Subject: Tracked glazing robot, 1,000 kg

Hello,

We hire out glazing equipment and want a tracked, self-levelling glazing robot for large façade panes. We expect to take 30 a year. One operator must be able to work it while standing where he can see the edge being set.

It has to take panes from 1 m by 1 m up to 1,000 kg. It may hold only one face, because the edges go into the frame. The grip must meet EN 13155 with a factor of two at any tilt, on dry glass and preferably on wet glass too. Building sites also need the second hold that the standard asks for there. If power fails, the pane must stay on and people must be warned.

Panes of 350 kg have to reach 2.75 m ahead of the tracks, and 4.5 m above the floor at the pane's centre. Panes must turn to any angle in their own plane. The last 50 mm, sideways and upward, must be adjustable without moving the machine.

Our sites have gaps of 1,350 mm, and long panes must come through them with the machine. The ground falls up to 10 degrees, either along or across the direction of travel, and the lifting gear must stand level on it. Without a pane the machine must fit a 4 m lorry bed and weigh no more than 3,500 kg.

It works outdoors in rain and indoors on finished floors, so no exhaust and no black marks. We need an hour of full-power running from a charge, and an overnight recharge from a 230 V, 16 A socket.

We are aiming at €110,000 a machine, with no more than €50,000 of one-off tooling. Processes and suppliers are up to you.

Regards,
Plant purchasing

The designer's answer:

**What the glass asks of the grip**

The pane may be held by one face only, so I hold it by vacuum. The worst tilt is not upright but partly face down, where the weight shears and pulls at once. With dry friction of 0.5, the suction must be √(1 + 1/0.5²) = 2.24 times the weight. A factor of two on 1,000 kg therefore needs 2 × 9.81 × 2.24 = 44 kN.

Four pads that seal inside 406 mm have 0.518 m². They reach 44 kN at 85 kPa below atmosphere. At 60 kPa the factor would be only 1.4. Six such pads could work at a shallower vacuum, but three in a row are over 1.2 m long and miss the 1 m pane. I keep four and buy two-stage pumps that start at -88 kPa and stop at -92. Short of -85 the alarm sounds and the pane may only be set down.

The pads slide on four diagonal arms, from 315 to 535 mm off the centre. At the inner setting they cover about 855 mm square. Opposite pads share a circuit, each with its own pump, 6 L tank and non-return valve. The alarm has its own cell. Four steel posts between the arms take two crossed safety straps, the second hold on building sites.

**Narrow through the gap, wide and level at work**

Fixed tracks inside 1,350 mm would always leave a narrow stance. Outriggers widen it, but can't level a machine that is driving with glass. I hang each track on a parallelogram of 480 mm arms. It is 1,630 mm wide with the arms 15 degrees below level, and about 1,210 mm with them drawn under at 58 degrees.

Levelling isn't optional. On a 10 degree side slope, a pane 4.5 m up would move 4.5 × sin 10° = 0.78 m downhill, past the track's middle at 0.70 m. One leg alone corrects roll: the knees differ by up to 324 mm over about 1,200 mm, or 15 degrees. Pitch has its own cradle on a 60 mm pin, with 12 degrees each way.

With 1,000 kg abeam I estimate 33 kN on the near track. Over the 464 mm reach that is 15.3 kN m. The 70 mm leg cylinder gives 18.5 kN m at 225 bar. The pitch cylinder gives 43 kN m on level ground, and 36 at the weak end of its range. At full reach, pane and head ask 30 kN m; the boom adds some, and the body behind the pin takes some off.

The belts are bought, non-marking, 230 mm wide. Each hub motor gives 1,800 N m at a 137 mm radius, or 13 kN. A loaded 10 degree climb takes about 7 kN from the pair, plus rolling resistance. Turning on the spot with the legs drawn under takes about 11 kN a track at a friction of 0.6.

**Reach without a long tail**

A two-section boom with 2.2 m of travel would need some 1.4 m behind its pivot. Raised to 58 degrees, that tail would swing 1.2 m down into the covers. Three sections with two 1,100 mm strokes keep the tail short.

At full reach, 400 kg and the head put 22 kN m on the outer mouth. The pads there are 438 mm apart, so the rear one carries 22/0.438 = 50 kN. The middle section is a box of four 8 mm plates, which lets the nylon pads bear close to its webs. It bends at about 90 MPa; I expect up to 210 beside the pads.

The lift cylinder has a 90 mm bore and a 432 mm lever with the boom level, which gives 62 kN m at 225 bar. Pane and head need 18 + 14 kN m, and the boom a few more. Slewing uses an enclosed worm drive of 8.5 kN m. On a levelled machine it has little to lift, and the worm holds it. I put 25 kN m of tipping moment on its race, to be confirmed with the supplier.

**Placing the pane**

The head shifts 75 mm each way on two 50 mm rods. Friction of 0.1 takes about 7 kN of the cylinder's 17. It then tilts through 123 degrees, by a cylinder above the boom, two rockers and two curved links. With the pane upright this joint carries 9.81 kN × 0.59 m = 5.8 kN m, plus about 1.0 for the head. The linkage gives 7.2 at its worst end, so this is my tightest axis. Half the pane's thickness adds to the 0.59 m, and 40 mm would use up the rest. So 1,000 kg isn't shown here: the tilt must be worked out for the thickest pane, and its cylinder enlarged if need be.

To bring long panes through the gap, the front frame opens like a gate about its right post. At 90 degrees the pad faces lie 470 mm off the centre, inside the track's outer edge at 605. With the gate shut and the pane flat, its cylinder holds 9.81 × 0.185 = 1.8 kN m of its 3.05. The gate carries a fine lift of 100 mm each way, which needs about 16 kN of 33. A worm drive then turns the pane without end. Its 1,400 N m can turn 1,000 kg gripped 140 mm off centre, but with the pane flat the gate's cylinder allows less.

**Thirty a year, and €50,000 of tooling**

That budget rules out patterns and dies for the frames. They are S355 plate and hollow section, laser or flame cut, bent and welded, with pivots and seats machined after welding. This asks for flat parts, stock thicknesses and bores that a mill or portable bar can reach. Pins and rollers are turned. Only two shapes earn a tool: the hood, vacuum formed in ABS, and the pad rubber, pressed in NBR. The other body covers are aluminium sheet.

Cylinders, drives, valves, pumps and sensors are bought. Electric screws for every axis would need many special drives. One 4.5 kW power pack serves all the oil cylinders and motors, from four 6 V, 400 Ah batteries. The operator carries a radio control.

Oil and signals cross the slew joint through a swivel with a slip ring. Hoses and a cable rise in loops to the boom's foot and run through an energy chain on its left. Loops at the head take up shift, tilt, swing and fine lift. Pivots have self-lubricating bushes.

**Putting it together**

Frames are welded, machined and painted, then bushed. Tracks are built and pinned to the centre frame through the legs. Cradle, slew drive and swivel follow, then the deck with ballast, batteries and hydraulics. The hood goes over the tower before the boom is pinned on. The head is last, then hoses, bleeding and load tests. For service the doors come off after their straps, and the tail cover lifts off after four screws and the leads of its stop button and sounder.

**Verdicts**

- Grip, dry: 2.01 at the worst tilt for a pane gripped at its centre, but on an assumed friction of 0.5, so not yet shown. Wet, at a friction of 0.3: missed above about 640 kg; 1,000 kg has 1.29. Heavier panes must be wiped dry, or in rain wait for the added pads below. Friction is to be confirmed by a pull test; under 0.5, the dry rating needs those pads too.
- Power failure: tanks, non-return valves and alarm are provided; holding time to be tested. With one circuit lost, 1,000 kg is held at 1.00 on dry glass, with nothing spare; the added pads must double that.
- Second hold: at the same assumed friction, 500 kg on dry glass, where two pads alone keep the factor of two. Heavier panes travel strapped to the posts. The straps are site rigging and come off at the opening, so for the last move the second hold is missed. Over 500 kg the cross must get four more pads, bolted on, two to each circuit: one circuit alone then holds 1,000 kg at 2.01 on dry glass, and both at 2.58 on wet. The tilt has at most 0.4 kN m spare, so it and the load chart must be worked out again with their weight.
- Smallest pane: met, 855 mm.
- 350 kg ahead: met by the load chart, 400 kg at 3.1 m; I estimate tipping at 650 kg, to be tested. Abeam at full reach the chart allows 230 kg, and 100 with the legs drawn under.
- Height: met, 5.27 m. At 4.5 m the pane reaches 2.1 m ahead of the tracks; if the buyer wants 2.75 m there too, the boom must grow.
- Turning and fine adjustment: met; endless, 75 mm sideways and 100 mm upward.
- Gap: met on level ground, 1,210 mm, with the pane edgeways. Long panes need the boom partly out to clear the covers, within the load chart. Levelled on a 10 degree cross fall the machine is about 1,390 mm wide and misses it; at 5 degrees it is about 1,320 mm and passes. Question to the buyer: does any gap fall more than 5 degrees across?
- Slopes: met, 12 degrees along and 15 across. Across a slope the tracks stay upright, so the belts bear on one edge. On a 10 degree fall the low one then stands on its inner edge, about 0.49 m off the centre, as with the legs drawn under, so the chart must allow 100 kg abeam, not 230. Belts and rollers must be worked out for that edge load.
- Lorry bed: met, about 3.5 m.
- Mass: met, about 3,065 kg. That is my sum of the parts, so the first machine must be weighed.
- Exhaust and marks: met, by battery drive and non-marking belts.
- Rain: to be tested; the roof is open round the tower and the hoses, and the deck has drains. Water can therefore reach the terminals under it. Those of the charging inlet, isolator and motor have splash-proof covers, and the studs of the fuses and contactor have rubber boots.
- One operator: provided for by the radio control, bought as a set of receiver and hand transmitter.
- Running time: 400 Ah/230 A is 1.7 h nominal. Drained that fast, lead-acid gives some 60% of it, 1.0 h without margin, so larger batteries must be found; to be tested at that high current. Recharging takes 10 h at 40 A plus the tail; to be tested.
- Price and tooling: not costed; both must be priced before release. Cut plate, bought hydraulics and only two forming tools serve them.

The boom's pads must stay greased. Running out steeply under load, I expect 32 kN on greased pads and 56 on dry ones, which strains the collars. So the run-out line has a relief valve, in the deck's valve bank. Its 120 bar on the 63 mm bore give 37 kN, which moves greased pads and stalls dry ones. The sequence valve is set below it, at 110 bar, so that the second stage still follows. The collars have yet to be worked out for these 37 kN, and for the 46.5 with which the cylinders can pull. Above about 1,000 m altitude the air is too thin for the full rating.

I haven't yet drawn the added pads into the model below. They must be in, and the collars worked out, before I release it.

design.py (build123d, millimetres) builds the pieces and their assembly, and ends with product, the parts list, where each made piece names the folder of its shop programs. Part 1 of 6:

FILE: design.py
"""Tracked, self-levelling glazing robot for panes up to 1000 kg. It faces -y; its left side is +x."""

import functools
import math
from collections import defaultdict
from contextlib import contextmanager
from typing import NamedTuple

from build123d import *


def corners_of(x, y):
    return [(i * x, j * y) for i in (1, -1) for j in (1, -1)]


# Stock plate
T2, T3, COVER, T5, T6, T8, T10, T13, T16, T19, T25, T32, T38, T50 = 1.9, 3.04, 3.42, 4.76, 6.35, 7.94, 9.53, 12.7, 15.88, 19.05, 25.4, 31.75, 38.1, 50.8
PIN_PLAY, WELD_GAP, CAP_T = 0.06, 0.4, 8
ROD_CAP_T, HEAD_RELIEF = 5, (13.5, 2)  # a rod cap's sunk screw reaches through it, into a relief in the rod's end
CLEARANCE = {3: 3.4, 4: 4.5, 5: 5.5, 6: 6.6, 8: 9, 10: 11, 12: 13.5, 16: 17.5, 20: 22}
PITCHES = {3: 0.5, 4: 0.7, 5: 0.8, 6: 1, 8: 1.25, 10: 1.5, 12: 1.75, 16: 2, 20: 2.5, 24: 3}
CORE = {8: 6.8, 10: 8.5, 12: 10.2, 16: 14}
THREAD_DEPTH = {8: 18, 10: 24, 12: 26, 16: 32}
CLAMP_HOLE = 6  # large plates are screwed to the mill's table for boring or facing
BUSH_OUTSIDE = {25: 32, 30: 36, 35: 41, 40: 46, 50: 58, 60: 70}  # the sizes of ISO 4379 bushes

# Tracks: rubber belt 230 x 72 x 64 links
TRACK_X, BELT_W, LINK, LINKS, SPROCKET_TEETH = 700, 230, 72, 64, 12
WHEEL_Y, WHEEL_Z = LINK * (LINKS - SPROCKET_TEETH) / 4, 170
WHEEL_R, CARCASS_R, HORN_R, TOOTH_R = 130, 162, 110, 150
TREAD_ROWS, TREAD_BLOCK, BELT_EDGE = 9, (44, 36), (14, 167)  # staggered rows of blocks, their length at root and tip, and the plain rib along each edge
BEAM_HALF, BEAM_LOW, BEAM_SCALLOP, BEAM_EAVE, BEAM_TOP = 75, 45, 56, 228, 265
BEAM_IN = BEAM_HALF - T6
BEAM_NOSE, BEAM_EAVE_START, BEAM_ROOF_START, BEAM_END, BEAM_BEND = -1010, -930, -790, 750, 15
BEAM_PATH = [(BEAM_HALF, BEAM_LOW), (BEAM_HALF, BEAM_EAVE), (BEAM_HALF - BEAM_TOP + BEAM_EAVE, BEAM_TOP), (0, BEAM_TOP)]
ROLLER_PITCH, ROLLER_R, ROLLER_W, AXLE_D = 250, 45, 122, 30
ROLLER_YS = [-600 + ROLLER_PITCH * k for k in range(6)]
ROLLER_Z = WHEEL_Z - WHEEL_R + ROLLER_R
ROLLER_WAIST, SEAL_D, SEAL_W = 22.5, 42, 7  # for DIN 3760 seals
ROLLER_PLAY, CUP_D, CUP_SEAT = 0.3, 50, 3
HATCH, HATCH_SCREWS = (-390, WHEEL_Z), 55
IDLER_W, IDLER_AXLE, BEARING_D, BEARING_W, SEAT_FIT = 60, 40, 90, 23, 0.02  # for 6308 bearings, on g6 and in N7
YOKE_OUT, YOKE_HALF, YOKE_NOSE, YOKE_BACK, TAKE_UP = 68, 30, 36, -690, 30
RECOIL, RECOIL_SPRING, RECOIL_COIL, RECOIL_WIRE = 25, 290, 110, 22  # caged at 26.5 kN, over twice the belt's rated pull
RECOIL_RISE, RECOIL_GUIDE = 10, 63  # the spring lies above the idler's axis, 7 clear of the front roller when it rests on its guide
BULKHEAD_YS = (-300, -217, 219, 335, 560, 737)  # behind the leg lugs and the motor plate; the first also carries the track adjuster
BULKHEAD_Y = BULKHEAD_YS[0]
HUB_R, HUB_FLANGE_R, HUB_BOLT_R, HUB_BOLTS, MOTOR_R = 72, 95, 84, 12, 68

# Legs: parallelograms between the centre frame and each track beam
LEG_LENGTH, LEG_DROP, LEG_RANGE = 480, 15, (10, 58)
LEG_FRONT, LEG_REAR, LEG_PIN, LEG_EYE_R = -300, 360, 35, 32
LEG_BOX, LEG_BOX_AT, LEG_BELLY = (254, 76.2, T8, 19), (179, -12), 58  # hollow section 10 x 3 x 5/16 inch, and its middle along and across the arms
UPPER_PIVOT, LOWER_PIVOT = (110, 330), (90, 215)
LEG_REACH = (LEG_LENGTH * math.cos(math.radians(LEG_DROP)), -LEG_LENGTH * math.sin(math.radians(LEG_DROP)))
UPPER_KNEE, LOWER_KNEE = [(x + LEG_REACH[0], z + LEG_REACH[1]) for x, z in (UPPER_PIVOT, LOWER_PIVOT)]
LEG_ARM_YS = (LEG_FRONT + T19 + T3 + 0.3, LEG_REAR - T19 - T3 - 0.3 - T50)
HIP_YOKE_YS = (LEG_ARM_YS[0] + T50 + T3 + 0.3, LEG_ARM_YS[1] - T3 - 0.3 - T19)  # inside the arms, so that the pins lie in double shear
PIN_PROUD, KEEPER_SLOT, KEEPER_FLAT, KEEPER_BOLTS, TOW_EYE = 14, 6.6, 11.5, 19, (37, 200)
SENSOR_FEET, LEG_SENSOR_AT = 40, LEG_LENGTH / 2
LEG_RAM_Y, LEG_RAM_BASE, LEG_RAM_FORK = 225, (175, 425), 52
BEAM_DOUBLER_YS, BEAM_DOUBLER_ZS, BEAM_DOUBLER_T = (174, LEG_REAR - T19), (62, 215), T13  # under the leg cylinder's lugs, up to the rear knee lug
SPINE, SPINE_TOP, SADDLE_HALF = (100, 180, 8, 16), 362, 135
SADDLE_TOP = SPINE_TOP + T25
GUSSET_APART, CHASSIS_VALVES, SHELF_WEB = 110, (-200, 565, 168), (112, 290)

# Pitch cradle, pedestal and slew drive
SLEW_Y, PITCH_Z, PITCH_RANGE = 60, 448, 12
PITCH_ARM_HALF, CRADLE_TOP, PITCH_FORK = T50 / 2 + T25, 505, 64
CRADLE_OUT, CRADLE_END = PITCH_ARM_HALF + T25, 325
PIVOT_PIN, PIVOT_TUBE, PIVOT_HALF, PIVOT_BUSH, PIVOT_FOOT = 60, 85, 130, 50, 90
PITCH_RAM_BASE, PITCH_RAM_EYE = (405, 212), (915, 512)
PITCH_ARM_NOSE, PITCH_ARM_ROOT, PITCH_ARM_END, PITCH_ARM_TIP = 150, (464, 554), 985, 586
PEDESTAL_D, PEDESTAL_TOP, HOSE_WAY, ARM_NOSE, FEED_CLAMP = 356, 629, 120, 120, (0, -275)
HAND_HOLES, HAND_HOLE_H, HAND_HOLE_R = ((-90, 80), (-170, 130)), 70, 12  # bearing and width: before the swivel's ports, and on the right for the spanner
SEAT_T, SEAT_D, SPIGOT_D, PILOT_PLAY, BOLT_SLEEVE = 28, 400, 160, 0.1, 40  # both seats of the slew drive are faced after welding
SLEW_R, SLEW_HEIGHT, SLEW_RING_D, SLEW_INNER_BOLTS, SLEW_OUTER_BOLTS, SLEW_BOLTS, SLEW_WEB = 190, 110, 360, 95, 160, 8, 64
SWIVEL_D, SWIVEL_FOOT, SWIVEL_TOP, SWIVEL_FACE, SWIVEL_FLATS, SWIVEL_SCREWS = 116, 526, 820, 50, 70, 69
SPINDLE_SCREWS = [(47, 0), (-47, 0)]
SWIVEL_PORTS, SPINDLE_D, SPINDLE_PORTS, SLIP_RING = (543, 575, 607), 60, 24, (90, 28)  # pressure, return and case drain
PORT_D, PORT_PITCH, PORT_DEPTH, ADAPTOR_L = 16.66, 1.337, 14, 22  # G3/8, ISO 228
WORM, WORM_HALF, ENCODER_SCREWS, FORK_SCREWS, CABLE_WAY = (SLEW_R + 22, 46), 110, 24, [(35, -85), (-35, -85)], (36, -100)
DECK_Z = 772
FLOOR = DECK_Z + T13
SLEW_FOOT = PEDESTAL_TOP + SEAT_T
SEAT_TOP = SLEW_FOOT + SLEW_HEIGHT + SEAT_T


class Ram(NamedTuple):
    """A double-acting hydraulic cylinder."""

    bore: float
    outside: float
    rod: float
    stroke: float
    valve: tuple  # where its holding valve starts along the barrel; its width, height and length
    cap: float = 18
    piston: float = 30


LEG_RAM, PITCH_RAM = Ram(70, 82, 40, 160, (110, 44, 30, 70)), Ram(90, 104, 40, 160, (110, 44, 30, 70))
PITCH_RAM_OUT = 75  # of its stroke, with the deck level; it bottoms before the pitch arm meets the centre frame

# Body: deck, tower and covers
COVER_HALF, NOSE_HALF, NOSE_Y, CHEEK_Y, TAIL_Y = 542, 236, -860, -630, 1520
SKIRT_H, SKIRT_BEND, LEAN, COVER_R = 58, 12, 3, 20
ROOF_Z, ROOF_HALF, SHOULDER = 1436, 400, (130, 175)
CROWN = [(-900, 838), (-490, 1238, 1750), (66, ROOF_Z, 780)]
HOOD_END, HOOD_T, HOOD_SLOT = 290, 4, (95, -180, 60)
STRAP_YS, STRAP_W, HOOP_W, HOOP_ROW = (275, 780), 60, 130, 48
STRAP_SCREW_ZS, STRAP_SCREW_X = (885, 1185), 260
TAIL_FRONT, TAIL_TOP, TAIL_R, TAIL_HANDLE, HANDLE_FEET = 816, 1530, 28, (440, 1478), (32, -32)
DOOR_END, DOOR_WINDOW, DOOR_NOTCH = 798, (402, 1012, 140, 188), (190, 620)
GRILLES, GRILLE, TAIL_GRIP = ((1315, 1440), (1330, 945)), (280, 124), (1073, 972, 150, 92)
BOOM_WIDTH = 175
TOWER_OUT, LIFT_BASE, TOWER_WINDOW = BOOM_WIDTH / 2 - 1, (150, 840), (15, 875, 140, 100, 30)
COLUMN, COLUMN_Y, COLUMN_ZS = (101.6, 152.4, T13, 28), 338, (1120, 1740)  # hollow section 6 x 4 x 1/2 inch
COLUMN_FRONT, COLUMN_REAR = COLUMN_Y - COLUMN[1] / 2, COLUMN_Y + COLUMN[1] / 2
EAR_OUT, EAR_R, EAR_FOOT, WEB_H, BOOM_PIN_ROOM, BOOM_WASHER_T = COLUMN[0] / 2 + T32, 54, 1630, 290, 0.6, 4.4
EARTH_SCREW, DRAINS = (385, 352), [(470, 760), (-470, 760), (480, -560), (-480, -560), (0, 1450)]
SOCKET_TUBE, REFLECTOR_Z, NOSE_SOCKET, TAIL_SOCKET = (50, 40, 4, 8, 140), 40, (34, 696), (1385, 730)
NOSE_BRACKET, NOSE_BRACKET_AT, NOSE_LUG, TAIL_LUG = (60, 150, 6, 12, 88), (192, -782), 100, 1260
BATTERY, BATTERY_XS, BATTERY_Y, CLAMP_XS = (180, 300, 420), (203, 383), 1010, (100, 486)
BALLAST, BALLAST_AT, BALLAST_RODS, BALLAST_PLATES = (380, 290), (300, 1345), 120, 4
# Bought units on the deck: middle, and the places of their screws about it
DECK_UNITS = {
    "Power unit": ([(345, 20)], corners_of(120, 165)),
    "Valve bank": ([(-280, 638)], [(0, 63), (0, -63)]),
    "Vacuum filter": ([(-470, 550), (-470, 660)], [(0, 42), (0, -42)]),
    "Vacuum tank": ([(-275, -60), (-435, -60)], [(0, 235), (0, -235)]),
    "Vacuum pump": ([(-220, -500), (-370, -480)], [(0, 95), (0, -95)]),
    "Control box": ([(225, 473)], [(0, 158), (0, -158)]),
    "Charger": ([(-232, -690)], [(125, 0), (-125, 0)]),
    "Main contactor": ([(425, 590)], [(0, 45), (0, -45)]),
    "Main fuse": ([(362, 640)], [(0, 60), (0, -60)]),
    "Branch fuses": ([(240, 675)], [(55, 0), (-55, 0)]),
    "Radio receiver": ([(170, -640)], [(0, 75), (0, -75)]),
    "Inclinometer": ([(0, -300)], [(0, SENSOR_FEET), (0, -SENSOR_FEET)]),
}
PANEL_X, PANEL_FOOT = 485, [(455, DOOR_WINDOW[0] + y) for y in (55, -55)]

# Boom. Its frame lies between the shift rods: y runs back along the boom, z is square to it.
BOOM_AT, BOOM_DIP, BOOM_RANGE = (0, -1190, 1250), 27, (-28, 58)
BOOM = Pos(BOOM_AT) * Rot(BOOM_DIP, 0, 0)
BOOM_PIVOT, LIFT_EYE = (1600, -170), (1150, -170)
TOWER_PIN = tuple((BOOM * Pos(0, *BOOM_PIVOT)).position)[1:]


class Section(NamedTuple):
    width: float
    height: float
    mouth: float
    tail: float
    wall: float
    bend: float


OUTER, MIDDLE, INNER = Section(BOOM_WIDTH, 225, 235, 1710, T8, 20), Section(137.5, 187.5, 165, 1745, T8, 0), Section(100, 150, 60, 1755, 8, 8)
TAIL_RAKE = 180  # each section's top runs on this far past its foot, for the overlap of the pads that carry the load
WEAR_T, WEAR_W, WEAR_L, WEAR_FRONT, WEAR_LIP, WEAR_SCREWS, WEAR_SINK, INSERT_D, SHIM_T = 9.5, 116, 130, 45, 8, 20, 20, 7, 1.21
SEAM_GROOVE, PAD_STOP, MIDDLE_FLANGE = (16, 3), (12, 8, 64), 130
MOUTH_PAD_AT, TAIL_PAD_AT = WEAR_LIP + WEAR_FRONT, WEAR_L - WEAR_FRONT + PAD_STOP[0] + 2
COLLAR_RIM, COLLAR_CHIN, COLLAR_T, DOUBLER = 17, 24, T38, (150, 110)
TIP_OUT = INNER.width / 2 + T16
TELE_X, TELE_Z, TELE_STROKE = (INNER.width + T25) / 2, 174, 1100
TELE_BLOCK, TELE_STUB, TELE_BACK, TELE_GLAND, TELE_SCREWS = (76, 80, 50), 30, 50, 44, 22  # the barrels hang on trunnions behind the collars
FORK, FORK_THROAT, FORK_EAR, ROD_PIN, ROD_PIN_AT, LUG_R = 50, 29, 12, 25, 50, 27  # the rods are pinned before the collars
TOW_X, TOW_Y, GUIDE_X, GUIDE_SCREWS = 108, 104, 106, [(y, 100) for y in (660, 760, 860)]
CHAIN_XS, CHAIN_H, CHAIN_LOW, CHAIN_HIGH, CHAIN_START, CHAIN_TURN, CHAIN_PITCH = (219, 290), 45, -69, 110.2, 462, 2040, 56
HOSE_LANE, HOSE_PITCH, HOSE_Z, HOSE_CLAMP_SCREWS = 122, 14, -105, [(115, -70), (160, -72)]
TRAY_YS, TRAY_PROPS, TRAY_SCREWS, BRACKET_W = (460, 1400), (650, 980), [(x, 482) for x in (238, 271)], 36
HEAD_VALVES = (350, 3)
LIFT_RAM, TELE_RAM = Ram(90, 102, 56, 565, (130, 50, 40, 90), 20, 36), Ram(63, 73, 40, TELE_STROKE + 1, ())
TELE_VALVE, TELE_VALVE_BACK, TELE_VALVE_SCREWS, TELE_PIPE = (160, 56, 34), 640, (56, -56), (12, 30)  # length, height and depth; its middle behind the trunnions; the pipes and their offset

# Shift frame and tilt linkage, in the boom's frame
SHIFT_NOW, SHIFT_RANGE, ROD_D, SLEEVE_D, SHIFT_ROD_D, SHIFT_SLEEVE_D, SLEEVE_L, SLEEVE_BUSH = -37, 75, 40, 60, 50, 70, 200, 40
SHIFT_RODS, TILT_AXIS, ROCKER_AXIS, KNUCKLE = [(55, 130), (-40, -135)], (-140, 30), (105, 110), (245, 380)
CROSS_BEAM, CROSS_TUBE, TRUNNION, FLAG_SCREW, TRUNNION_HALF = (480, 258), (65, 15), (600, 365), 62, 70
HEAD_HALF, LINK_GAP, LINK_BOSS, LINK_PLAY, KNUCKLE_D = 250, 9, 20, 0.5, 60
CRESCENT_IN = HEAD_HALF - T16
SHIFT_OUT = CRESCENT_IN - LINK_GAP
SHIFT_IN = SHIFT_OUT - T16
TILT_RANGE, PANE_LEAN = (-8, 115), 2.5
SHIFT_RAM, TILT_RAM = Ram(40, 50, 25, 2 * SHIFT_RANGE + 1, (), 14, 24), Ram(80, 92, 45, 450, (-210, 56, 32, 110))

# Head. Its frame lies on the tilt axis; these sizes run forward from it (u) and up (w).
HEAD = Pos(SHIFT_NOW, *TILT_AXIS) * Rot(-BOOM_DIP - PANE_LEAN, 0, 0)
CRESCENT_TIP, CRESCENT_HIGH, CRESCENT_LOW, LINK_PIN = 350, 388, 296, (80, 220)
TENON, FRAME_W, POST = (232, 316), 330, (50, 275)
GATE_U, GATE_HINGE_X, GATE_W, GATE_POST_X, GATE_LEVER, GUIDE_ROD_X = 305, -185, 308.5, 150, 80, 78
GATE_T, SWING_PIN, SWING_FORK, SWING_FLAG, TIE_W, HEAD_SENSOR = T19, 25, 37, 34, 230, (40, 10)
GATE_SPACER = T8  # under the gate's hinge, so that its loaded free end clears the lower member
GATE_FOOT = GATE_W - GATE_SPACER
GATE_H = GATE_W + GATE_FOOT
SWING_EYE = (GATE_HINGE_X + GATE_LEVER * math.sqrt(0.5), GATE_U - GATE_LEVER * math.sqrt(0.5))
SWING_BASE, SWING_W = (SWING_EYE[0], 10), GATE_W - SWING_FORK / 2
FINE_NOW, FINE_RANGE, FINE_U, RIB_W, CARRIAGE_U = -70, 100, 230, 64, 343
ROTATOR_BOLTS, HUB_U, STAR_BOLT_R, STAR_BOLTS, STAR_R = corners_of(34, 98), 432, 55, 12, 190
ARM, ARM_SPAN, ARM_BOLTS, SLIDER = 60, (75, 612), (110, 165), (70, 90)
ARM_U = HUB_U + T10 + ARM / 2
PAD_D, PAD_R, PAD_PLATE_D, PAD_PORT, PAD_BACK, PAD_FACE = 410, 370, 390, 80, 570, 590
SOCKET_U, SOCKET_H, BALL_AT, BALL_D, SOCKET_SCREWS, PAD_FLOAT = ARM_U + SLIDER[0] / 2 + T10, 17.5, 7.5, 30, 28, 5.8
PAD_SETTINGS, PAD_HUB_T, PAD_HUB_WEB, PAD_BOLT_R = [PAD_R + 55 * k for k in range(-1, 4)], T8, 10, 56
PAD_SEAL_D, PAD_LIP_ROOT_D = 406, 398  # inside the lip, at its land and at its root
VACUUM_ALARM, VACUUM_START, VACUUM_STOP = -85, -88, -92  # kPa: the least for lifting, and where each pump starts and stops
PANE, PANE_OFFSET = (1000, 1500, 8), (0, -40)
SWING_RAM, FINE_RAM = Ram(63, 73, 30, 120, (70, 40, 20, 60), 14, 24), Ram(50, 60, 25, 2 * FINE_RANGE + 1, (110, 40, 20, 60), 14, 24)
BOARD, BOARD_HOLES, BOARD_Z = (230, 110), [*corners_of(109, 49), *corners_of(30, 41.5)], 14
CELL_AT, CELL_RIVETS = (58, 26), [(12.3, -17.6), (25.8, 4.7), (39.3, -17.6)]  # the holder of the alarm's PP3 cell


# ---------------------------------------------------------------- sketch and feature helpers

def rim(corners, closed=True):
    """Lines and arcs through the corners (x, y) or (x, y, radius)."""
    points, turns = [Vector(*c[:2]) for c in corners], []
    for k, (corner, here) in enumerate(zip(corners, points)):
        if len(corner) < 3 or not corner[2]:
            turns.append((here, None, here))
            continue
        back, on = (points[k - 1] - here).normalized(), (points[(k + 1) % len(points)] - here).normalized()
        half = math.acos(back.dot(on)) / 2
        run = corner[2] / math.tan(half)
        turns.append((here + back * run, here + (back + on).normalized() * (corner[2] / math.sin(half) - corner[2]), here + on * run))
    edges = []
    for k, (start, middle, end) in enumerate(turns):
        if middle is not None:
            edges.append(Edge.make_three_point_arc(start, middle, end))
        following = turns[(k + 1) % len(turns)][0]
        if (closed or k < len(turns) - 1) and (following - end).length > 1e-6:
            edges.append(Edge.make_line(end, following))
    return Wire(edges)


class Outline(BaseSketchObject):
    """A polygon whose corners may carry a radius."""

    def __init__(self, *corners, mode=Mode.ADD):
        face = Face(rim(corners))
        super().__init__(face if face.normal_at().Z > 0 else -face, mode=mode)


def beside(path, distance):
    """The corners of an open path, moved to its left."""
    points = [Vector(*p[:2]) for p in path]
    lefts = [Vector(0, 0, 1).cross(b - a).normalized() for a, b in zip(points, points[1:])]
    return [tuple(p + (a + b) * (distance / (1 + a.dot(b))))[:2] for p, a, b in zip(points, [lefts[0], *lefts], [*lefts, lefts[-1]])]


class Fold(Outline):
    """The section of a bent sheet that lies to the left of path."""

    def __init__(self, path, thickness, radius):
        ways = [Vector(*b) - Vector(*a) for a, b in zip(path, path[1:])]
        lefts = [a.cross(b).Z > 0 for a, b in zip(ways, ways[1:])]
        under = [0, *(radius + thickness * left for left in lefts), 0]
        over = [0, *(radius + thickness * (not left) for left in lefts), 0]
        super().__init__(*[(*p, r) for p, r in zip(path, under)], *[(*p, r) for p, r in zip(beside(path, thickness), over)][::-1])


def both_sides(*half):
    """The corners of an outline that is symmetric about x = 0, from its right half."""
    return [*half, *((-c[0], *c[1:]) for c in reversed(half) if c[0])]


def ring_of(radius, count, start=0, centre=(0, 0)):
    return [(centre[0] + radius * math.cos(a), centre[1] + radius * math.sin(a)) for a in (math.radians(start + 360 * k / count) for k in range(count))]


def discs(d, *centres):
    with Locations(*centres):
        Circle(d / 2)


def holes(d, *centres):
    with Locations(*centres):
        Circle(d / 2, mode=Mode.SUBTRACT)


def window(centre, width, height, radius):
    with Locations(centre):
        RectangleRounded(width, height, radius, mode=Mode.SUBTRACT)


def bores(d, top, *centres):
    """H7 bores with a lead-in chamfer."""
    with Locations(*[(x, y, top) for x, y in centres]):
        CounterSinkHole(d / 2, d / 2 + 1, counter_sink_angle=90)


def countersinks(size, top, *centres):
    """For ISO 10642 screws."""
    with Locations(*[(x, y, top) for x, y in centres]):
        CounterSinkHole(CLEARANCE[size] / 2, 1.12 * size, counter_sink_angle=90)


def tapped(size, face, inward):
    """The half section of a blind tapped hole in an end face, from its mouth to the axis."""
    depth, core = THREAD_DEPTH[size], CORE[size] / 2
    return [(r, face + inward * z) for r, z in ((size / 2, 0), (size / 2, depth), (core, depth), (core, depth + 4), (0, depth + 4 + 0.6 * core))]


def relieved(size, face, inward):
    """The same, with its mouth drilled out for the foot of a sunk screw's head."""
    d, depth = HEAD_RELIEF
    mouth = ((d / 2, 0), (d / 2, depth), (size / 2, depth + 0.3 * (d - size)))
    return [(r, face + inward * z) for r, z in mouth] + tapped(size, face, inward)[1:]


def block(xs, ys, zs, mode=Mode.ADD):
    with Locations([(min(xs), min(ys), min(zs))]):
        Box(*(abs(b - a) for a, b in (xs, ys, zs)), align=Align.MIN, mode=mode)


def drum(d, start, end, mode=Mode.ADD):
    start, end = Vector(start), Vector(end)
    with Locations(Plane((start + end) / 2, z_dir=end - start)):
        Cylinder(d / 2, (end - start).length, mode=mode)


def drill(d, start, end):
    drum(d, start, end, Mode.SUBTRACT)


def box_tube(width, height, wall, radius, length):
    with BuildPart() as tube:
        with BuildSketch():
            RectangleRounded(width, height, radius)
            RectangleRounded(width - 2 * wall, height - 2 * wall, radius - wall, mode=Mode.SUBTRACT)
        extrude(amount=length)
    return tube.part


def round_tube(outside, inside, length):
    with BuildPart() as tube:
        with BuildSketch():
            Circle(outside / 2)
            Circle(inside / 2, mode=Mode.SUBTRACT)
        extrude(amount=length)
    return tube.part


# ---------------------------------------------------------------- standard parts

def hex_key_socket(across, top, depth):
    with BuildSketch(Plane.XY.offset(top)) as socket:
        RegularPolygon(across / 2, 6, major_radius=False)
    extrude(socket.sketch, amount=-depth, mode=Mode.SUBTRACT)


def make_cap_screw(d, length):
    head, key = {3: (5.5, 2.5), 4: (7, 3), 5: (8.5, 4), 6: (10, 5), 8: (13, 6), 10: (16, 8), 12: (18, 10), 16: (24, 14)}[d]
    with BuildPart() as screw:
        with BuildSketch(Plane.XZ):
            Outline((0, -length), (d / 2 - 0.6, -length), (d / 2, 0.6 - length), (d / 2, 0), (head / 2, 0), (head / 2, 0.9 * d), (head / 2 - 0.1 * d, d), (0, d))
        revolve(axis=Axis.Z)
        hex_key_socket(key, d, 0.55 * d)
    return screw.part


def make_sunk_screw(d, length):
    with BuildPart() as screw:
        with BuildSketch(Plane.XZ):
            Outline((0, -length), (0.4 * d, -length), (d / 2, 0.1 * d - length), (d / 2, -0.62 * d), (1.12 * d, 0), (0, 0))
        revolve(axis=Axis.Z)
        hex_key_socket({6: 4, 8: 5, 10: 6, 12: 8}[d], 0, 0.44 * d)
    return screw.part


def make_button_screw(d, length):
    with BuildPart() as screw:
        with BuildSketch(Plane.XZ):
            Outline((0, -length), (d / 2 - 0.6, -length), (d / 2, 0.6 - length), (d / 2, 0), (0.875 * d, 0), (0.875 * d, 0.25 * d, 0.25 * d), (0.38 * d, 0.55 * d), (0, 0.55 * d))
        revolve(axis=Axis.Z)
        hex_key_socket({5: 3, 6: 4, 8: 5, 10: 6}[d], 0.55 * d, 0.33 * d)
    return screw.part


HEXAGONS = {6: (10, 4, 5.2), 8: (13, 5.3, 6.8), 10: (16, 6.4, 8.4), 12: (18, 7.5, 10.8), 16: (24, 10, 14.8), 20: (30, 12.5, 18), 24: (36, 15, 21.5)}


def make_hex_bolt(d, length, flange=0):
    with BuildPart() as bolt:
        with BuildSketch():
            RegularPolygon(HEXAGONS[d][0] / 2, 6, major_radius=False)
        extrude(amount=HEXAGONS[d][1] + 5 * bool(flange))
        if flange:
            drum(flange, (0, 0, 0), (0, 0, 4))
        drum(d, (0, 0, 0), (0, 0, -length))
    return bolt.part


def make_lock_nut(d):
    across, _, height = HEXAGONS[d]
    with BuildPart() as nut:
        with BuildSketch():
            RegularPolygon(across / 2, 6, major_radius=False)
        extrude(amount=height)
        drum(0.9 * across, (0, 0, height), (0, 0, height + 0.3 * d))
        drill(d, (0, 0, 0), (0, 0, 2 * d))
    return nut.part


def make_washer():
    return round_tube(24, 13, 2.5)


def make_brass_insert():
    with BuildPart() as insert:
        drum(INSERT_D, (0, 0, 0), (0, 0, -8))
        Hole(3)
    return insert.part


def make_threaded_rod(d, length):
    with BuildPart() as rod:
        drum(d, (0, 0, 0), (0, 0, -length))
    return rod.part


def make_bush(d, length):
    inside, outside = d / 2 + 0.02, BUSH_OUTSIDE[d] / 2 + 0.02
    with BuildPart() as bush:
        with BuildSketch(Plane.XZ):
            Outline((inside + 0.5, 0), (outside - 0.5, 0), (outside, 1), (outside, length), (inside + 0.5, length), (inside, length - 0.5), (inside, 0.5))
        revolve(axis=Axis.Z)
    return bush.part


def make_bearing_inner_ring():
    return round_tube(56, IDLER_AXLE, BEARING_W)


def make_bearing_outer_ring():
    return round_tube(BEARING_D, 56.2, BEARING_W)


# ---------------------------------------------------------------- pins

def headed_pin(d, grip):
    r, head, length = (d - PIN_PLAY) / 2, {25: 17.5, 30: 22.5, 35: 22.5, 50: 32.5, 60: 37.5}[d], grip + 0.2
    with BuildPart() as pin:
        with BuildSketch(Plane.XZ):
            Outline((0, -6), (head - 1, -6), (head, -5), (head, 0), (r, 0), (r, length - 1), (r - 1, length), *tapped(10, length, -1))
        revolve(axis=Axis.Z)
    return pin.part


def ground_shaft(d, length, thread=10, play=PIN_PLAY, end=tapped):
    r = (d - play) / 2
    with BuildPart() as shaft:
        with BuildSketch(Plane.XZ):
            Outline(*end(thread, 0, 1)[::-1], (r - 1, 0), (r, 1), (r, length - 1), (r - 1, length), *end(thread, length, -1))
        revolve(axis=Axis.Z)
    return shaft.part


def flagged_pin(d, length):
    r = (d - PIN_PLAY) / 2
    with BuildPart() as pin:
        with BuildSketch(Plane.XZ):
            Outline((0, 0), (r - 1, 0), (r, 1), (r, length - 1), (r - 1, length), *tapped(10, length, -1))
        revolve(axis=Axis.Z)
    return pin.part


def pin_flag(half, reach, tip):
    """Screwed to a pin's end and to the plate beside it."""
    with BuildPart() as flag:
        with BuildSketch():
            Outline((6 - half, -half, 0.75 * half), (reach + tip, -tip, tip - 2), (reach + tip, tip, tip - 2), (6 - half, half, 0.75 * half))
            holes(CLEARANCE[10], (0, 0))
            holes(CLEARANCE[8], (reach, 0))
        extrude(amount=T8)
    return flag.part


def pin_cap(d, thickness=CAP_T):
    with BuildPart() as cap:
        Cylinder(d / 2, thickness, align=(Align.CENTER, Align.CENTER, Align.MIN))
        chamfer(cap.edges().sort_by(Axis.Z)[-1], 1)
        countersinks(10, thickness, (0, 0))
    return cap.part


def make_small_cap():
    return pin_cap(45)


def make_rod_cap():
    """Low, since the crescents and rockers sweep over those on the shift rods."""
    with BuildPart() as cap:
        add(pin_cap(58, ROD_CAP_T))
        drill(HEAD_RELIEF[0], (0, 0, 0), (0, 0, ROD_CAP_T))
    return cap.part


def make_large_cap():
    return pin_cap(65)


def make_pivot_cap():
    return pin_cap(75)


# ---------------------------------------------------------------- hydraulic cylinders, along z

def barrel(ram, start, end):
    """Tube, cap and gland."""
    room = (start + ram.cap, start + ram.cap + ram.piston + ram.stroke)
    r = ram.outside / 2
    with BuildSketch(Plane.XZ) as half:
        Outline((0, start), (r - 4, start), (r, start + 4), (r, end - 2), (r - 2, end), (ram.rod / 2 + 0.05, end), (ram.rod / 2 + 0.05, room[1]), (ram.bore / 2, room[1]), (ram.bore / 2, room[0]), (0, room[0]))
    revolve(half.sketch, axis=Axis.Z)


def piston_rod(ram, piston_at, end):
    drum(ram.bore - 0.1, (0, 0, piston_at), (0, 0, piston_at + ram.piston))
    drum(ram.rod, (0, 0, piston_at), (0, 0, end))


def eye(z, pin, outside, xs):
    """A cross tube with its own maintenance-free bush."""
    drum(outside, (xs[0], 0, z), (xs[1], 0, z))
    drill(pin + 0.04, (xs[0] - 30, 0, z), (xs[1] + 30, 0, z))


def ports(ram, side=1):
    """The mouths of a holding valve's two fittings."""
    start, width, height, length = ram.valve
    return [Vector(s * width / 4, side * (ram.outside / 2 + height + 14), start + length / 2) for s in (1, -1)]


def holding_valve(ram, side=1, fittings=True):
    start, width, height, length = ram.valve
    block((-width / 2, width / 2), (side * (ram.bore / 2 + 1), side * (ram.outside / 2 + height)), (start, start + length))
    for mouth in ports(ram, side) if fittings else ():
        drum(16, mouth - (0, 14 * side, 0), mouth)


# ---------------------------------------------------------------- tracks

def belt_point(run, radius):
    """A point of the belt at that distance from its wheels' axes, run mm along it from under the idler."""
    straight, bend = 2 * WHEEL_Y, LINK * SPROCKET_TEETH / 2
    half, run = divmod(run % (LINK * LINKS), straight + bend)
    angle = math.pi * max(run - straight, 0) / bend
    y, z = min(run, straight) - WHEEL_Y + radius * math.sin(angle), -radius * math.cos(angle)
    return (-y, -z) if half else (y, z)


def belt_teeth(phase, root, root_length, tip, tip_length):
    """One tooth for each link, between two radii."""
    for k in range(LINKS):
        (y, z), (out_y, out_z) = (belt_point((k + phase) * LINK, r) for r in (0, 1))
        out_y, out_z = out_y - y, out_z - z
        yield Face(Wire.make_polygon([(y + out_y * r - out_z * s / 2, z + out_z * r + out_y * s / 2) for r, s in ((root, root_length), (root, -root_length), (tip, -tip_length), (tip, tip_length))]))


def make_track_belt():
    edge, field = BELT_W / 2, BELT_W / 2 - BELT_EDGE[0]
    row = 2 * field / TREAD_ROWS
    with BuildPart() as belt:
        with BuildSketch():
            SlotCenterToCenter(2 * WHEEL_Y, 2 * BELT_EDGE[1])
            SlotCenterToCenter(2 * WHEEL_Y, 2 * WHEEL_R, mode=Mode.SUBTRACT)
        extrude(amount=edge, both=True)
        chamfer([e for e in belt.edges() if abs(e.center().Z) > edge - 1], 4)
        with BuildSketch():
            SlotCenterToCenter(2 * WHEEL_Y, 2 * WHEEL_Z)
            SlotCenterToCenter(2 * WHEEL_Y, 2 * CARCASS_R, mode=Mode.SUBTRACT)
        extrude(amount=field, both=True, mode=Mode.SUBTRACT)
        # Tread blocks
        add([Solid.extrude(Pos(0, 0, k * row - field + 1) * f, (0, 0, row - 2)) for k in range(TREAD_ROWS) for f in belt_teeth((k + 1) % 2 / 2, CARCASS_R - 3, TREAD_BLOCK[0], WHEEL_Z, TREAD_BLOCK[1])])
        # Guide horns, and the windows that the sprocket drives
        add([Solid.extrude(Pos(0, 0, z) * f, (0, 0, 20)) for z in (-34, 14) for f in belt_teeth(0.5, WHEEL_R + 4, 34, HORN_R, 16)])
        add([Solid.extrude(Pos(0, 0, -10) * f, (0, 0, 20)) for f in belt_teeth(0, WHEEL_R - 4, 46, CARCASS_R + 1, 22)], mode=Mode.SUBTRACT)
    return belt.part


@functools.cache
def make_left_beam_side():
    """Drawn across the track: x outward, y up, z forward."""
    eave = [*BEAM_PATH[:2], (BEAM_PATH[2][0] + 8, BEAM_TOP - 8)]
    scallop = [c for y in ROLLER_YS[:-1] for c in ((y + 70, BEAM_LOW, 20), (y + 95, BEAM_SCALLOP, 20), (y + ROLLER_PITCH - 95, BEAM_SCALLOP, 20), (y + ROLLER_PITCH - 70, BEAM_LOW, 20))]
    with BuildPart() as side:
        with BuildSketch(Plane.XY.offset(-BEAM_END)):
            Fold(BEAM_PATH, T6, BEAM_BEND)
        extrude(amount=BEAM_END - BEAM_ROOF_START)
        with BuildSketch(Plane.XY.offset(-BEAM_ROOF_START)):
            Fold(eave, T6, BEAM_BEND)
        extrude(amount=BEAM_ROOF_START - BEAM_EAVE_START)
        block((BEAM_IN, BEAM_HALF), (BEAM_LOW, BEAM_EAVE - 14), (-BEAM_EAVE_START, -BEAM_NOSE))
        with BuildSketch(Plane((0, 0, 0), x_dir=(0, 0, -1), z_dir=(1, 0, 0))):
            Outline((BEAM_NOSE, BEAM_EAVE - 14, 30), (BEAM_NOSE, BEAM_LOW, 110), *scallop, (BEAM_END, BEAM_LOW, 20), (BEAM_END, 300), (BEAM_EAVE_START, 300), (BEAM_EAVE_START, BEAM_EAVE - 14))
            holes(CLEARANCE[16], *[(y, ROLLER_Z) for y in ROLLER_YS])
            window(HATCH, 80, 44, 10)
            holes(6, *[(HATCH[0] + s * HATCH_SCREWS, HATCH[1]) for s in (1, -1)])
        extrude(amount=BEAM_HALF + 1, mode=Mode.INTERSECT)
    return side.part


def make_right_beam_side():
    return mirror(make_left_beam_side(), Plane.XY)


def make_beam_hatch():
    with BuildPart() as hatch:
        with BuildSketch():
            RectangleRounded(2 * HATCH_SCREWS + 26, 60, 10)
            holes(CLEARANCE[6], (HATCH_SCREWS, 0), (-HATCH_SCREWS, 0))
        extrude(amount=T3)
    return hatch.part


def make_beam_bulkhead():
    with BuildPart() as bulkhead:
        with BuildSketch():
            Outline(*both_sides((BEAM_IN, ROLLER_Z - WHEEL_Z), (BEAM_IN, 48), (35, 80)))
            holes(CLEARANCE[16], (0, RECOIL_RISE))
        extrude(amount=T13)
    return bulkhead.part


def make_motor_plate():
    with BuildPart() as plate:
        with BuildSketch():
            Outline((-380, -50, 10), (-230, -50, 30), (-190, -85, 30), (-20, -115), (-20, 115), (-150, 48, 60), (-380, 48, 10))
            discs(240, (0, 0))
            holes(CLEARANCE[10], *ring_of(HUB_BOLT_R, HUB_BOLTS))
        extrude(amount=T25)
        bores(2 * MOTOR_R + 0.2, T25, (0, 0))
    return plate.part


def keeper_bolts(upper, lower):
    """Between two leg pins, on the line that joins them."""
    middle, way = (Vector(upper) + Vector(lower)) / 2, (Vector(upper) - Vector(lower)).normalized()
    return [tuple(middle + way * (s * KEEPER_BOLTS))[:2] for s in (1, -1)]


def make_knee_lug():
    wall, (ux, uz), (lx, lz) = TRACK_X - BEAM_HALF, UPPER_KNEE, LOWER_KNEE
    with BuildPart() as lug:
        with BuildSketch():
            Outline((wall, ROLLER_Z), (wall, uz + 36, 20), (ux - 32, uz + 36, 36), (lx - 42, lz - 36, 36), (wall - 30, lz - 36, 20))
            holes(10, *keeper_bolts(UPPER_KNEE, LOWER_KNEE))
        extrude(amount=T19)
        bores(LEG_PIN, T19, UPPER_KNEE, LOWER_KNEE)
    return lug.part


def make_beam_doubler():
    """It leads the leg cylinder's thrust from its lugs into the two bulkheads behind the wall."""
    (front, rear), (low, high) = BEAM_DOUBLER_YS, BEAM_DOUBLER_ZS
    with BuildPart() as doubler:
        with BuildSketch():
            Outline((front, low, 8), (rear, low), (rear, high), (front, high, 8))
        extrude(amount=BEAM_DOUBLER_T)
    return doubler.part


def make_leg_ram_lug():
    wall, (x, z) = TRACK_X - BEAM_HALF - BEAM_DOUBLER_T, LOWER_KNEE
    with BuildPart() as lug:
        with BuildSketch():
            Outline((wall, ROLLER_Z), (wall, z + 80), (x - 36, z + 26, 30), (x - 36, z - 36, 34), (wall - 30, z - 36, 20))
        extrude(amount=T19)
        bores(LEG_PIN, T19, LOWER_KNEE)
    return lug.part


def make_track_roller():
    """A bush and a seal at each end; the room between them is filled with oil through its waist."""
    seat, seal, foot, tread = BUSH_OUTSIDE[AXLE_D] / 2, SEAL_D / 2, SEAL_W + 25, 22
    half = [(seat - 2, foot), (seat, foot), (seat, SEAL_W + 0.5), (seat + 0.5, SEAL_W), (seal, SEAL_W), (seal, 0.5), (seal + 0.5, 0), (ROLLER_R - 1, 0), (ROLLER_R, 1), (ROLLER_R, tread), (ROLLER_WAIST, tread)]
    with BuildPart() as roller:
        with BuildSketch(Plane.XZ):
            Outline(*half, *[(r, ROLLER_W - z) for r, z in reversed(half)])
        revolve(axis=Axis.Z)
        drill(6, (0, 0, ROLLER_W / 2), (ROLLER_R, 0, ROLLER_W / 2))
    return roller.part


def make_roller_seal():
    return round_tube(SEAL_D + 0.04, AXLE_D - 0.1, SEAL_W)


def make_roller_axle():
    return ground_shaft(AXLE_D, ROLLER_W + 2 * (ROLLER_PLAY + CUP_SEAT), 16)


CUP_H = BEAM_IN - ROLLER_W / 2 - ROLLER_PLAY


def make_roller_cup():
    """The axle's end stands in it. It spreads the bolt's 110 kN over the beam's wall, and is the roller's thrust face."""
    hole, seat, floor = CLEARANCE[16] / 2, AXLE_D / 2 + 0.02, CUP_H - CUP_SEAT
    with BuildPart() as cup:
        with BuildSketch(Plane.XZ):
            Outline((hole, 0), (CUP_D / 2 - 0.5, 0), (CUP_D / 2, 0.5), (CUP_D / 2, CUP_H), (seat + 0.5, CUP_H), (seat, CUP_H - 0.5), (seat, floor), (hole, floor))
        revolve(axis=Axis.Z)
    return cup.part


def make_idler():
    seat = (BEARING_D - SEAT_FIT) / 2  # tight, for the outer rings turn under the load
    half = [(seat - 5, BEARING_W), (seat, BEARING_W), (seat, 0.5), (seat + 0.5, 0), (HORN_R - 5, 0), (HORN_R - 3, 2), (HORN_R - 3, 18), (WHEEL_R - 3, 18), (WHEEL_R, 21)]
    with BuildPart() as idler:
        with BuildSketch(Plane.XZ):
            Outline(*half, *[(r, IDLER_W - z) for r, z in reversed(half)])
        revolve(axis=Axis.Z)
    return idler.part


def make_idler_axle():
    return ground_shaft(IDLER_AXLE, 2 * YOKE_OUT, play=SEAT_FIT)


def make_idler_spacer():
    """From a bearing's inner ring to the yoke; its flange shields the bearing's seal."""
    bore, neck, shield, length = IDLER_AXLE / 2 + 0.1, 26, BEARING_D / 2 + 6, YOKE_OUT - T13 - IDLER_W / 2 - 0.1
    with BuildPart() as spacer:
        with BuildSketch(Plane.XZ):
            Outline((bore + 0.5, 0), (neck, 0), (neck, 1), (shield, 1), (shield, 6), (neck, 6), (neck, length), (bore + 0.5, length), (bore, length - 0.5), (bore, 0.5))
        revolve(axis=Axis.Z)
    return spacer.part


def make_idler_guide():
    """Two rails in one, welded inside a beam wall. A yoke cheek slides between them, through the take-up and the recoil."""
    front, end, slot, rail = -WHEEL_Y - YOKE_NOSE, YOKE_BACK + TAKE_UP + RECOIL - 2, YOKE_HALF + 0.4, YOKE_HALF + 14
    half = [(front + 8, slot), (front, slot + 3), (front, rail), (end + 13, rail, 6)]
    with BuildPart() as guide:
        with BuildSketch():
            Outline((end, slot), *half, *[(y, -z, *r) for y, z, *r in reversed(half)], (end, -slot))
        extrude(amount=T13)
    return guide.part


def make_yoke_cheek():
    back = YOKE_BACK + WHEEL_Y - 4
    with BuildPart() as cheek:
        with BuildSketch():
            Outline((-YOKE_NOSE, -YOKE_HALF, 12), (back, -YOKE_HALF, 4), (back, YOKE_HALF, 4), (-YOKE_NOSE, YOKE_HALF, 12))
        extrude(amount=T13)
        bores(IDLER_AXLE, T13, (0, 0))
        drill(6, (0, 0, T13 / 2), (-YOKE_NOSE, 0, T13 / 2))
    return cheek.part


def make_yoke_bridge():
    with BuildPart() as bridge:
        with BuildSketch():
            RectangleRounded(2 * (YOKE_OUT - T13), RECOIL_COIL, 14)
            holes(21, (0, 0))
        extrude(amount=T16)
    return bridge.part


def make_recoil_spring():
    return round_tube(RECOIL_COIL, RECOIL_COIL - 2 * RECOIL_WIRE, RECOIL_SPRING)


ADJUSTER_REACH = BULKHEAD_Y - YOKE_BACK
ADJUSTER_END = ADJUSTER_REACH + T16 + 28

def make_track_adjuster():
    """Its ram bears on the bulkhead, and is drawn half out. Its barrel seats and guides the spring, and ends in the tie rod that cages it."""
    ram, seat, stop, flange, guide = TAKE_UP + 5, ADJUSTER_REACH - RECOIL_SPRING, ADJUSTER_REACH - RECOIL, RECOIL_COIL / 2, RECOIL_GUIDE / 2
    with BuildPart() as adjuster:
        with BuildSketch(Plane.XZ):
            Outline(*tapped(16, 0, 1)[::-1], (20, 0), (20, ram), (30, ram), (30, seat - 20), (flange, seat - 20), (flange, seat), (guide, seat), (guide, stop), (10, stop), (10, ADJUSTER_END), (0, ADJUSTER_END))
        revolve(axis=Axis.Z)
        drum(12, (30, 0, BULKHEAD_Y - HATCH[0]), (flange, 0, BULKHEAD_Y - HATCH[0]))  # grease valve
    return adjuster.part


def make_travel_motor():
    with BuildPart() as motor:
        drum(2 * MOTOR_R, (0, 0, -150), (0, 0, -BEAM_HALF))
        drum(2 * HUB_FLANGE_R, (0, 0, -BEAM_HALF), (0, 0, -57))
        drum(100, (0, 0, -57), (0, 0, 50))
        block((-40, 40), (-35, 35), (-195, -150))
        for x, y in ring_of(HUB_BOLT_R, HUB_BOLTS):
            drill(10, (x, y, -BEAM_HALF), (x, y, -57))
    return motor.part


def make_travel_hub():
    with BuildPart() as hub:
        with BuildSketch(Plane.XZ):
            Outline((50.05, -56.5), (HUB_R, -56.5), (HUB_R, -26), (HUB_FLANGE_R, -26), (HUB_FLANGE_R, -T16 / 2), (HUB_R, -T16 / 2), (HUB_R, 80, 8), (0, 80), (0, 50.5), (50.05, 50.5))
        revolve(axis=Axis.Z)
        for x, y in ring_of(HUB_BOLT_R, HUB_BOLTS):
            drill(10, (x, y, -26), (x, y, 0))
    return hub.part


def make_sprocket():
    with BuildPart() as sprocket:
        with BuildSketch():
            Circle(WHEEL_R)
            with PolarLocations(0, SPROCKET_TEETH):
                Outline((WHEEL_R - 6, -20), (TOOTH_R, -9, 6), (TOOTH_R, 9, 6), (WHEEL_R - 6, 20))
            holes(2 * HUB_R + 0.4, (0, 0))
            holes(CLEARANCE[10], *ring_of(HUB_BOLT_R, HUB_BOLTS))
        extrude(amount=T16)
    return sprocket.part


# ---------------------------------------------------------------- legs and centre frame

LEG_SENSOR_SCREWS = (LEG_SENSOR_AT - SENSOR_FEET, LEG_SENSOR_AT + SENSOR_FEET)


def make_leg_arm():
    with BuildPart() as arm:
        with BuildSketch():
            Outline((-34, -LEG_EYE_R, 31), (90, -LEG_EYE_R, 100), (150, -22, 100), (LEG_LENGTH - 150, -22, 100), (LEG_LENGTH - 90, -LEG_EYE_R, 100), (LEG_LENGTH + 34, -LEG_EYE_R, 31),
                    (LEG_LENGTH + 34, LEG_EYE_R, 31), (LEG_LENGTH - 90, LEG_EYE_R, 100), (LEG_LENGTH - 150, 22, 100), (150, 22, 100), (90, LEG_EYE_R, 100), (-34, LEG_EYE_R, 31))
        extrude(amount=T50)
        bores(BUSH_OUTSIDE[LEG_PIN], T50, (0, 0), (LEG_LENGTH, 0))
        for x in LEG_SENSOR_SCREWS:
            with BuildSketch(Plane.XZ):
                Outline(*[(x + r, z) for r, z in ((0, 0), *tapped(8, 0, 1))])
            revolve(axis=Axis((x, 0, 0), (0, 0, 1)), mode=Mode.SUBTRACT)
    return arm.part


def make_lower_leg_arm():
    start, end = (LEG_BOX_AT[0] + s * (LEG_BOX[0] / 2 + 8) for s in (-1, 1))
    with BuildPart() as arm:
        with BuildSketch():
            Outline((-LEG_EYE_R, LEG_EYE_R, 31), (-LEG_EYE_R, -20, 31), (start, -LEG_BELLY, 30), (end, -LEG_BELLY, 60), (LEG_LENGTH - 40, -LEG_EYE_R, 100), (LEG_LENGTH + 34, -LEG_EYE_R, 31), (LEG_LENGTH + 34, LEG_EYE_R, 31))
        extrude(amount=T50)
        bores(BUSH_OUTSIDE[LEG_PIN], T50, (0, 0), (LEG_LENGTH, 0))
    return arm.part


def make_leg_box():
    """Welded all round between the lower arms. It takes each side's 15 kN m of fore-and-aft moment in twist, at 55 MPa."""
    return box_tube(*LEG_BOX, LEG_ARM_YS[1] - LEG_ARM_YS[0] - T50)


def make_leg_pin():
    """Its keeper lies in the slot by its front end, and stops it from walking and from turning."""
    with BuildPart() as pin:
        Cylinder((LEG_PIN - PIN_PLAY) / 2, PIN_PROUD + LEG_REAR - LEG_FRONT + 2, align=(Align.CENTER, Align.CENTER, Align.MIN))
        chamfer(pin.edges().filter_by(GeomType.CIRCLE), 1)
        block((KEEPER_FLAT, LEG_PIN), (-LEG_PIN, LEG_PIN), (PIN_PROUD - KEEPER_SLOT, PIN_PROUD), Mode.SUBTRACT)
    return pin.part


def make_pin_keeper():
    with BuildPart() as keeper:
        with BuildSketch():
            RectangleRounded(math.dist(UPPER_PIVOT, LOWER_PIVOT) - 2 * KEEPER_FLAT - 0.4, 36, 4)
            holes(CLEARANCE[10], (KEEPER_BOLTS, 0), (-KEEPER_BOLTS, 0))
        extrude(amount=T6)
    return keeper.part


def make_leg_shim():  # a thrust washer, picked from 1.5 to 4.8 thick to suit the weldments as they come out
    return round_tube(60, LEG_PIN + 0.4, T3)


def make_tow_eye():
    half = TOW_EYE[0]
    with BuildPart() as tow:
        with BuildSketch():
            SlotCenterToCenter(2 * half, 30)
            holes(CLEARANCE[12], (half, 0), (-half, 0))
        extrude(amount=8)
        with BuildSketch(Plane.XZ):
            Outline(*both_sides((24, 8), (24, 46, 22)))
            window((0, 22), 28, 28, 12)
        extrude(amount=6, both=True)
    return tow.part


def make_leg_ram_pin():
    return headed_pin(LEG_PIN, LEG_RAM_FORK + 2 * T32)


LEG_PIVOTS = [(s * x, z) for s in (1, -1) for x, z in (UPPER_PIVOT, LOWER_PIVOT)]


def make_centre_end_plate():
    (ux, uz), (lx, lz) = UPPER_PIVOT, LOWER_PIVOT
    with BuildPart() as plate:
        with BuildSketch():
            Outline(*both_sides((lx + 34, lz - 45, 34), (ux + 44, SADDLE_TOP + 2, 30)))
            window((0, 290), 70, 76, 12)
            holes(10, *[(s * x, z) for s in (1, -1) for x, z in keeper_bolts(UPPER_PIVOT, LOWER_PIVOT)])
            holes(12, *[(s * TOW_EYE[0], TOW_EYE[1]) for s in (1, -1)])
        extrude(amount=T19)
        bores(LEG_PIN, T19, *LEG_PIVOTS)
    return plate.part


def make_centre_spine():
    return box_tube(*SPINE, LEG_REAR - LEG_FRONT - 2 * T19)


WING_HALF = PIVOT_HALF + T25 + 10


def make_saddle_plate():
    """The wings under the pitch lugs run out straight to the rear, with no inside corner by the bridges' welds."""
    front, rear, foot = HIP_YOKE_YS[0] + 1, HIP_YOKE_YS[1] + T19 - 1, PIVOT_FOOT + 8
    wing = [(WING_HALF, SLEW_Y - foot, 100), (WING_HALF, SLEW_Y + foot, 100)]
    with BuildPart() as plate:
        with BuildSketch():
            Outline(*both_sides((70, LEG_FRONT + T19), (70, front, 5), (SADDLE_HALF, front, 5), *wing, (SADDLE_HALF, rear, 5), (70, rear, 5), (70, LEG_REAR - T19)))
        extrude(amount=T25)
    return plate.part


def spine_frame(top):
    """The outline of a plate that hangs round the spine, and carries the saddle out to that width."""
    (x, z), half, under = LOWER_PIVOT, (SPINE[0] + WELD_GAP) / 2, SPINE_TOP - SPINE[1] - WELD_GAP / 2
    side = [(half, under, SPINE[3]), (half, SPINE_TOP), (top, SPINE_TOP, 6), (x + 32, z - 36, 34), (half, under - 32, 40)]
    Outline(*side, *[(-u, *rest) for u, *rest in reversed(side)])


def make_hip_yoke():
    with BuildPart() as yoke:
        with BuildSketch():
            spine_frame(UPPER_PIVOT[0] + 38)
        extrude(amount=T19)
        bores(LEG_PIN, T19, *LEG_PIVOTS)
    return yoke.part


def make_saddle_gusset():  # under the pitch lugs; the leg pins pass clear through it
    with BuildPart() as gusset:
        with BuildSketch():
            spine_frame(WING_HALF - 2)
            holes(LEG_PIN + 5, *LEG_PIVOTS)
        extrude(amount=T16)
    return gusset.part


CHASSIS_FEET = [(0, 143), (0, -143)]
SHELF_PATH = [(-SHELF_WEB[0] - T8, SHELF_WEB[1]), (-SHELF_WEB[0] - T8, CHASSIS_VALVES[2]), (CHASSIS_VALVES[0] - 60, CHASSIS_VALVES[2])]


def make_valve_shelf():
    """Drawn across the robot. The hole in its web lets a key reach the cap of the pitch cylinder's base pin."""
    x, y, z = CHASSIS_VALVES
    with BuildPart() as shelf:
        with BuildSketch(Plane.XY.offset(-LEG_REAR)):
            Fold(SHELF_PATH, T8, 18)
        extrude(amount=LEG_REAR - y - CHASSIS_FEET[0][1] - 17)
        drill(20, (-SHELF_WEB[0], PITCH_RAM_BASE[1], -PITCH_RAM_BASE[0]), (-SHELF_WEB[0] - T8, PITCH_RAM_BASE[1], -PITCH_RAM_BASE[0]))
        for u, v in CHASSIS_FEET:
            drill(8, (x + u, z, -y - v), (x + u, z - T8, -y - v))
    return shelf.part


def make_leg_ram_bridge():
    x, z = LEG_RAM_BASE
    with BuildPart() as bridge:
        with BuildSketch():
            Outline(*both_sides((SADDLE_HALF + 15, SADDLE_TOP), (x + 37, z - 30, 28), (x + 37, z + 37, 36), (x - 30, z + 37, 40), (88, SADDLE_TOP + 26, 30)))
        extrude(amount=T32)
        bores(LEG_PIN, T32, (x, z), (-x, z))
    return bridge.part


def make_pitch_lug():
    with BuildPart() as lug:
        with BuildSketch():
            Outline(*both_sides((PIVOT_FOOT, SADDLE_TOP - PITCH_Z), (PIVOT_FOOT, SADDLE_TOP - PITCH_Z + 14), (36, 54, 54)))
        extrude(amount=T25)
        bores(PIVOT_PIN, T25, (0, 0))
    return lug.part


def make_pitch_ram_lug():
    y, z = PITCH_RAM_BASE
    with BuildPart() as lug:
        with BuildSketch():
            Outline((LEG_REAR, z - 38), (y + 38, z - 38, 36), (y + 38, z + 30, 36), (LEG_REAR, z + 90))
        extrude(amount=T19)
        bores(35, T19, PITCH_RAM_BASE)
    return lug.part


LEG_RAM_LENGTH = math.dist(LEG_RAM_BASE, LOWER_KNEE)
LEG_RAM_OUT = 21


def make_leg_barrel():
    with BuildPart() as body:
        barrel(LEG_RAM, 62, 350)
        block((-20, 20), (-26, 26), (0, 64))
        eye(0, LEG_PIN, 64, (1 - LEG_RAM_FORK / 2, LEG_RAM_FORK / 2 - 1))
        holding_valve(LEG_RAM, -1)
    return body.part


def make_leg_rod():
    with BuildPart() as rod:
        piston_rod(LEG_RAM, 62 + LEG_RAM.cap + LEG_RAM_OUT, LEG_RAM_LENGTH)
        eye(LEG_RAM_LENGTH, LEG_PIN, 62, (1 - LEG_RAM_FORK / 2, LEG_RAM_FORK / 2 - 1))
    return rod.part


# ---------------------------------------------------------------- cradle and pedestal

def make_cradle_arm():
    """It forks over the cradle plate. Its upper prong runs on into the pedestal, and is welded to plate, drum and flange."""
    rear, prong, (low, high) = SLEW_Y + SLEW_R + 4, CRADLE_TOP + T16 + WELD_GAP, PITCH_ARM_ROOT
    with BuildPart() as arm:
        with BuildSketch():
            Outline((-180, CRADLE_TOP), (-180, CRADLE_TOP - 18), (SLEW_Y - 75, PITCH_Z - 12, 60), (SLEW_Y - 35, PITCH_Z - 50, 50), (SLEW_Y + 35, PITCH_Z - 50, 50), (SLEW_Y + 100, low + 8, 80), (CRADLE_END, low + 8, 20),
                    (CRADLE_END, high - 8, 20), (rear + 25, high + 16, 40), (rear - 4, PEDESTAL_TOP), (ARM_NOSE, PEDESTAL_TOP), (ARM_NOSE, prong), (rear, prong, 5), (rear, CRADLE_TOP, 5))
            discs(PIVOT_TUBE + 27, (SLEW_Y, PITCH_Z))
            holes(PIVOT_TUBE + WELD_GAP, (SLEW_Y, PITCH_Z))
        extrude(amount=T25)
    return arm.part


PITCH_ARM_BELLY = [(PITCH_ARM_NOSE, PITCH_ARM_ROOT[0], 10), (CRADLE_END, PITCH_ARM_ROOT[0], 400), (480, 455, 800), (690, 472, 400)]
PITCH_ARM_BACK = [(620, 530, 800), (450, 536, 800), (CRADLE_END, PITCH_ARM_ROOT[1], 400), (PITCH_ARM_NOSE, PITCH_ARM_ROOT[1], 10)]


def make_pitch_arm_side():
    """The arm is three plates, welded along their edges. The outer two run on as the fork for the pitch cylinder's eye, and turn up."""
    y, z = PITCH_RAM_EYE
    with BuildPart() as side:
        with BuildSketch():
            Outline(*PITCH_ARM_BELLY, (y + 10, z - 44, 60), (PITCH_ARM_END, z - 20, 25), (PITCH_ARM_END, PITCH_ARM_TIP, 12), (y - 38, PITCH_ARM_TIP, 12), (y - 46, z + 20, 25), *PITCH_ARM_BACK)
            holes(8, (y, z + SWING_FLAG))
            holes(CLAMP_HOLE, (y - 70, z - 14), (y + 42, z + 48))
        extrude(amount=T25)
        bores(35, T25, PITCH_RAM_EYE)
    return side.part


def make_pitch_arm_core():  # its raked end clears the cylinder's rod
    y, z = PITCH_RAM_EYE
    with BuildPart() as core:
        with BuildSketch():
            Outline(*PITCH_ARM_BELLY, (y - 170, z - 40), (y - 85, z + 4), (y - 85, z + 19), *PITCH_ARM_BACK)
        extrude(amount=T50)
    return core.part


FEED_SCREWS, FEED_CLAMP_H = [(FEED_CLAMP[0], FEED_CLAMP[1] + y) for y in (24, -24)], 88
FEED_LEVELS = [SWIVEL_PORTS[1] + 17 * k for k in range(-1, 2)] + [SWIVEL_PORTS[1] - 30]  # three hoses, and a cable under them


def make_cradle_plate():
    with BuildPart() as plate:
        with BuildSketch():
            Outline(*both_sides((130, -100), (80, -300, 150), (80, -620, 45)))
            discs(2 * SLEW_R + 10, (0, 0))
            with Locations((0, PITCH_ARM_NOSE - SLEW_Y - 1)):
                Rectangle(2 * PITCH_ARM_HALF + 3, SLEW_R, align=(Align.CENTER, Align.MIN), mode=Mode.SUBTRACT)  # the pitch arm lies in this notch
            holes(SLIP_RING[0] + 8, (0, 0))
            holes(24, CABLE_WAY, (-CABLE_WAY[0], CABLE_WAY[1]))
            holes(6, *[(x, y - SLEW_Y) for x, y in FEED_SCREWS])
        extrude(amount=T16)
    return plate.part
